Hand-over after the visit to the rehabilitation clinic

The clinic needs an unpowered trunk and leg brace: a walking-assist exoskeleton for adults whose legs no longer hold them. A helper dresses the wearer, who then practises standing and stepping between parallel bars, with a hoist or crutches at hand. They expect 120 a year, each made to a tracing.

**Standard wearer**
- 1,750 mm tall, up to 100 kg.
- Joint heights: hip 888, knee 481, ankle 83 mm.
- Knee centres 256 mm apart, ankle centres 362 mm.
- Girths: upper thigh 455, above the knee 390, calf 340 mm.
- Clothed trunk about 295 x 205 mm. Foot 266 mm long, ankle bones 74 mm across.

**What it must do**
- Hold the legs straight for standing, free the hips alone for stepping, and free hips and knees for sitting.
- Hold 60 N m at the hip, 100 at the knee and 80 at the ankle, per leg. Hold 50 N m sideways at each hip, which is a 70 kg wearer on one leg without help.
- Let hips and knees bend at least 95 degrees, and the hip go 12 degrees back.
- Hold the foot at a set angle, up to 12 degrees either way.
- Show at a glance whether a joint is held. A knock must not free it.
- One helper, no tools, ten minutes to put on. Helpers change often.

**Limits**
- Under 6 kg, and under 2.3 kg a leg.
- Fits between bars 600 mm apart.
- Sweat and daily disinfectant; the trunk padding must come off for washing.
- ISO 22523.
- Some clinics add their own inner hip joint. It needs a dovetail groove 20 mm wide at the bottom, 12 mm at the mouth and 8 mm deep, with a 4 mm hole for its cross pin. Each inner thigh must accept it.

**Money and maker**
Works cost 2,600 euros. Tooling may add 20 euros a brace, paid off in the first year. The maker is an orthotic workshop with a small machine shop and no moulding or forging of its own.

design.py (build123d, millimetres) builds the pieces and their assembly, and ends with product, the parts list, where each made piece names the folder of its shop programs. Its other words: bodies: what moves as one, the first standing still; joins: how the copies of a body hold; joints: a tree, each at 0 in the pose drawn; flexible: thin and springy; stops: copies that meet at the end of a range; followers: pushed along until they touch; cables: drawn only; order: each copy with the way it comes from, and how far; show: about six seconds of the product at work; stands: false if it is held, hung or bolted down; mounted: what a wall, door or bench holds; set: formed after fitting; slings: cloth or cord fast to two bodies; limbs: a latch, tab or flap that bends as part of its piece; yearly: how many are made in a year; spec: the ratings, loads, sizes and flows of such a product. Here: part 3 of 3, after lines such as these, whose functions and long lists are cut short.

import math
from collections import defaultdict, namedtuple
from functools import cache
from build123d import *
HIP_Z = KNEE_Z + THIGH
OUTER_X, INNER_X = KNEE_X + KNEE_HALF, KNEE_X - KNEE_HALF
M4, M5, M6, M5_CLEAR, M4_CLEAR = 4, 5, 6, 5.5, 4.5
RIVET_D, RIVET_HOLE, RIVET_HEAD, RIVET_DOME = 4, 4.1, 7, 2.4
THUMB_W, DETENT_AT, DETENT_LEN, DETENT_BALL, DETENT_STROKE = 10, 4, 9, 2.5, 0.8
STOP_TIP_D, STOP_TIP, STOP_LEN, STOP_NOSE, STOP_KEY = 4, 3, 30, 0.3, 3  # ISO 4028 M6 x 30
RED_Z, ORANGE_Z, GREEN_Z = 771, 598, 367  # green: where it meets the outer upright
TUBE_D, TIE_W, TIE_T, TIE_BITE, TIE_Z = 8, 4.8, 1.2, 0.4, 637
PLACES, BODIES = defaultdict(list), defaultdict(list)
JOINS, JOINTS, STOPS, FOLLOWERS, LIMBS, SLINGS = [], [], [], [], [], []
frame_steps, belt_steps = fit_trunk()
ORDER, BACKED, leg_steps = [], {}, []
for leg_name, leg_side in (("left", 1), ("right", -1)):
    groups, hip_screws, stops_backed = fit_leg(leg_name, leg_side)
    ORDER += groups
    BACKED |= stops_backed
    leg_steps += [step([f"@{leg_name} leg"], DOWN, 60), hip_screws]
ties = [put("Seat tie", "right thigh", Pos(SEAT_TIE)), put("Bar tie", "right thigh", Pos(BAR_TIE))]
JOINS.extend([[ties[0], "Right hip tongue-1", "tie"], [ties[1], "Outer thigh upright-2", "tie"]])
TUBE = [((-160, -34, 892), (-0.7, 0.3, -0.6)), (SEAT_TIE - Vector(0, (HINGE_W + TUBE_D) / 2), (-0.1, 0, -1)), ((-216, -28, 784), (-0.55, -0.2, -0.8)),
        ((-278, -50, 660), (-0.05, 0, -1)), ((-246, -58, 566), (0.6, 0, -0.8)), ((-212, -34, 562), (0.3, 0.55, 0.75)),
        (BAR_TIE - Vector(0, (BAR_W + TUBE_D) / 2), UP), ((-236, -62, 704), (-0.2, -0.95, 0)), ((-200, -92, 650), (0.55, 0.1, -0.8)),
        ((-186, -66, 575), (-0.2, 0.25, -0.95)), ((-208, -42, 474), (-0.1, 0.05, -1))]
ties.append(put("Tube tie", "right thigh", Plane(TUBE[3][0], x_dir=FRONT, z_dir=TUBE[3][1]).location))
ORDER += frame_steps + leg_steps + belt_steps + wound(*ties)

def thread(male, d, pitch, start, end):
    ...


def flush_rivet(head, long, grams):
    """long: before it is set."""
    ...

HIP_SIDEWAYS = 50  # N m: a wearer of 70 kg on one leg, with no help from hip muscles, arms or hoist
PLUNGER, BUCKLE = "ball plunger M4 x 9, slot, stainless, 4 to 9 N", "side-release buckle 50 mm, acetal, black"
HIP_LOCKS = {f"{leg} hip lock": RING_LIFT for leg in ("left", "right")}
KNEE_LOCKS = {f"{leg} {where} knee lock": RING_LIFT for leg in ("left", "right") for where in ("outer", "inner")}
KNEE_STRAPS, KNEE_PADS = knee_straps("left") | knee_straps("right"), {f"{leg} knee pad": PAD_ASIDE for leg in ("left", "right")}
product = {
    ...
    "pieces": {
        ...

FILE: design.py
        "Buckle plug": {"bought": BUCKLE, "material": "pom", "finish": "black plastic", "grams": 10.8},
        "Detent body": {"bought": PLUNGER, "material": "stainless steel", "finish": "stainless steel", "grams": 0.67, "threads": [thread(True, M4, 0.7, [0, 0, -DETENT_LEN], [0, 0, 0])]},
        "Detent ball": {"bought": PLUNGER, "material": "stainless steel", "finish": "stainless steel", "grams": 0.064},
        "Stop screw": {"bought": "dog point set screw ISO4028 M6x30, A2-21H", "material": "stainless steel", "finish": "stainless steel", "grams": 5.2, "threads": [thread(True, M6, 1, [0, 0, STOP_TIP], [0, 0, STOP_LEN])]},
        **{tie: {"bought": "cable tie 4.8 x 200, nylon, 220 N", "material": "pa6", "finish": "white plastic", "grams": 0.7, "flexible": True} for tie in ("Seat tie", "Bar tie", "Tube tie")},
        "Seat screw": {"bought": "ISO7380 M5x10", "finish": "stainless steel"},
        "Ankle seat screw": {"bought": "ISO7380 M5x12", "finish": "stainless steel"},
        "Hip seat screw": {"bought": "ISO7380 M5x12", "finish": "stainless steel"},
        "Collar screw": {"bought": "ISO7380 M5x14", "finish": "stainless steel"},
        "Pivot screw": {"bought": "ISO7380 M5x8", "finish": "stainless steel"},
        "Mount screw": {"bought": "ISO7380 M4x10", "finish": "stainless steel"},
        "Cap washer": {"bought": "large washer ISO7093 M5, 15 x 1, stainless", "material": "stainless steel", "finish": "stainless steel", "grams": 1.2},
        "Lock nut": {"bought": "ISO4035 M6", "finish": "stainless steel"},
        "Band rivet": flush_rivet("round head", 12, 1.5),
        "Long band rivet": flush_rivet("round head", 14, 1.7),
        "Rivet washer": {"bought": "large washer ISO7093 M4, 12 x 1, stainless", "material": "stainless steel", "finish": "stainless steel", "grams": 0.77},
        "Strap rivet": flush_rivet("round head", 12, 1.6),
        "Ankle rivet": {"bought": f"round head solid rivet {RIVET_D} x 10, stainless", "material": "stainless steel", "finish": "stainless steel", "grams": 1.4, "set": True},
        "Sole rivet": flush_rivet("countersunk", 14, 1.4),
        "Counter rivet": flush_rivet("small countersunk head", 12, 1),
        "Pelvic rivet": flush_rivet("countersunk", 16, 1.5),
        "Stiffener rivet": flush_rivet("small countersunk head", 12, 1.2),
    },
    "bodies": dict(BODIES),
    "joins": JOINS,
    "joints": JOINTS,
    "stops": STOPS,
    "followers": FOLLOWERS,
    "limbs": LIMBS,
    "slings": SLINGS,
    # The brace is passive: it has no supply, motor, sensor or wire. This is the white tube
    "cables": [{"d": TUBE_D, "finish": "#f0ecdf plastic", "through": [["right thigh", list(at), list(heading)] for at, heading in TUBE]}],
    "order": ORDER,
    "show": [
        {"move": HIP_LOCKS, "seconds": 0.4},
        {"move": {"left hip": 25, "right hip": -12}, "seconds": 0.8},
        {"move": {"left hip": -12, "right hip": 25}, "seconds": 1},
        {"move": {"left hip": 0, "right hip": 0}, "seconds": 0.6},
        {"move": KNEE_STRAPS | BACKED, "seconds": 0.3},  # the ankle stops are set once, at the fitting
        {"move": KNEE_PADS | KNEE_LOCKS, "seconds": 0.4},
        {"move": {"left hip": 90, "right hip": 90, "left knee": 90, "right knee": 90, "left ankle": 12, "right ankle": 12}, "seconds": 1.5},
        {"move": {"left hip": 0, "right hip": 0, "left knee": 0, "right knee": 0, "left ankle": 0, "right ankle": 0}, "seconds": 1.3},
        {"move": dict.fromkeys(HIP_LOCKS | KNEE_LOCKS | KNEE_PADS, 0), "seconds": 0.4},
        {"move": dict.fromkeys(KNEE_STRAPS | BACKED, 0), "seconds": 0.3},
    ],
    "stands": False,
    "mounted": ["Pelvic band-1"],
    "spec": {"grams": 5400,
             "loads": [*({"on": f"Outer thigh upright-{k}", "newtons": round(1000 * HIP_SIDEWAYS / (HIP_Z - ORANGE_Z)), "way": [-side, 0, 0], "at": [side * OUTER_X, 0, ORANGE_Z]}
                         for k, side in ((1, 1), (2, -1))),
                       *({"joint": f"{leg} {joint}", "newton_metres": moment} for leg in ("left", "right") for joint, moment in (("hip", 60), ("knee", 100), ("ankle", 80)))]},
}
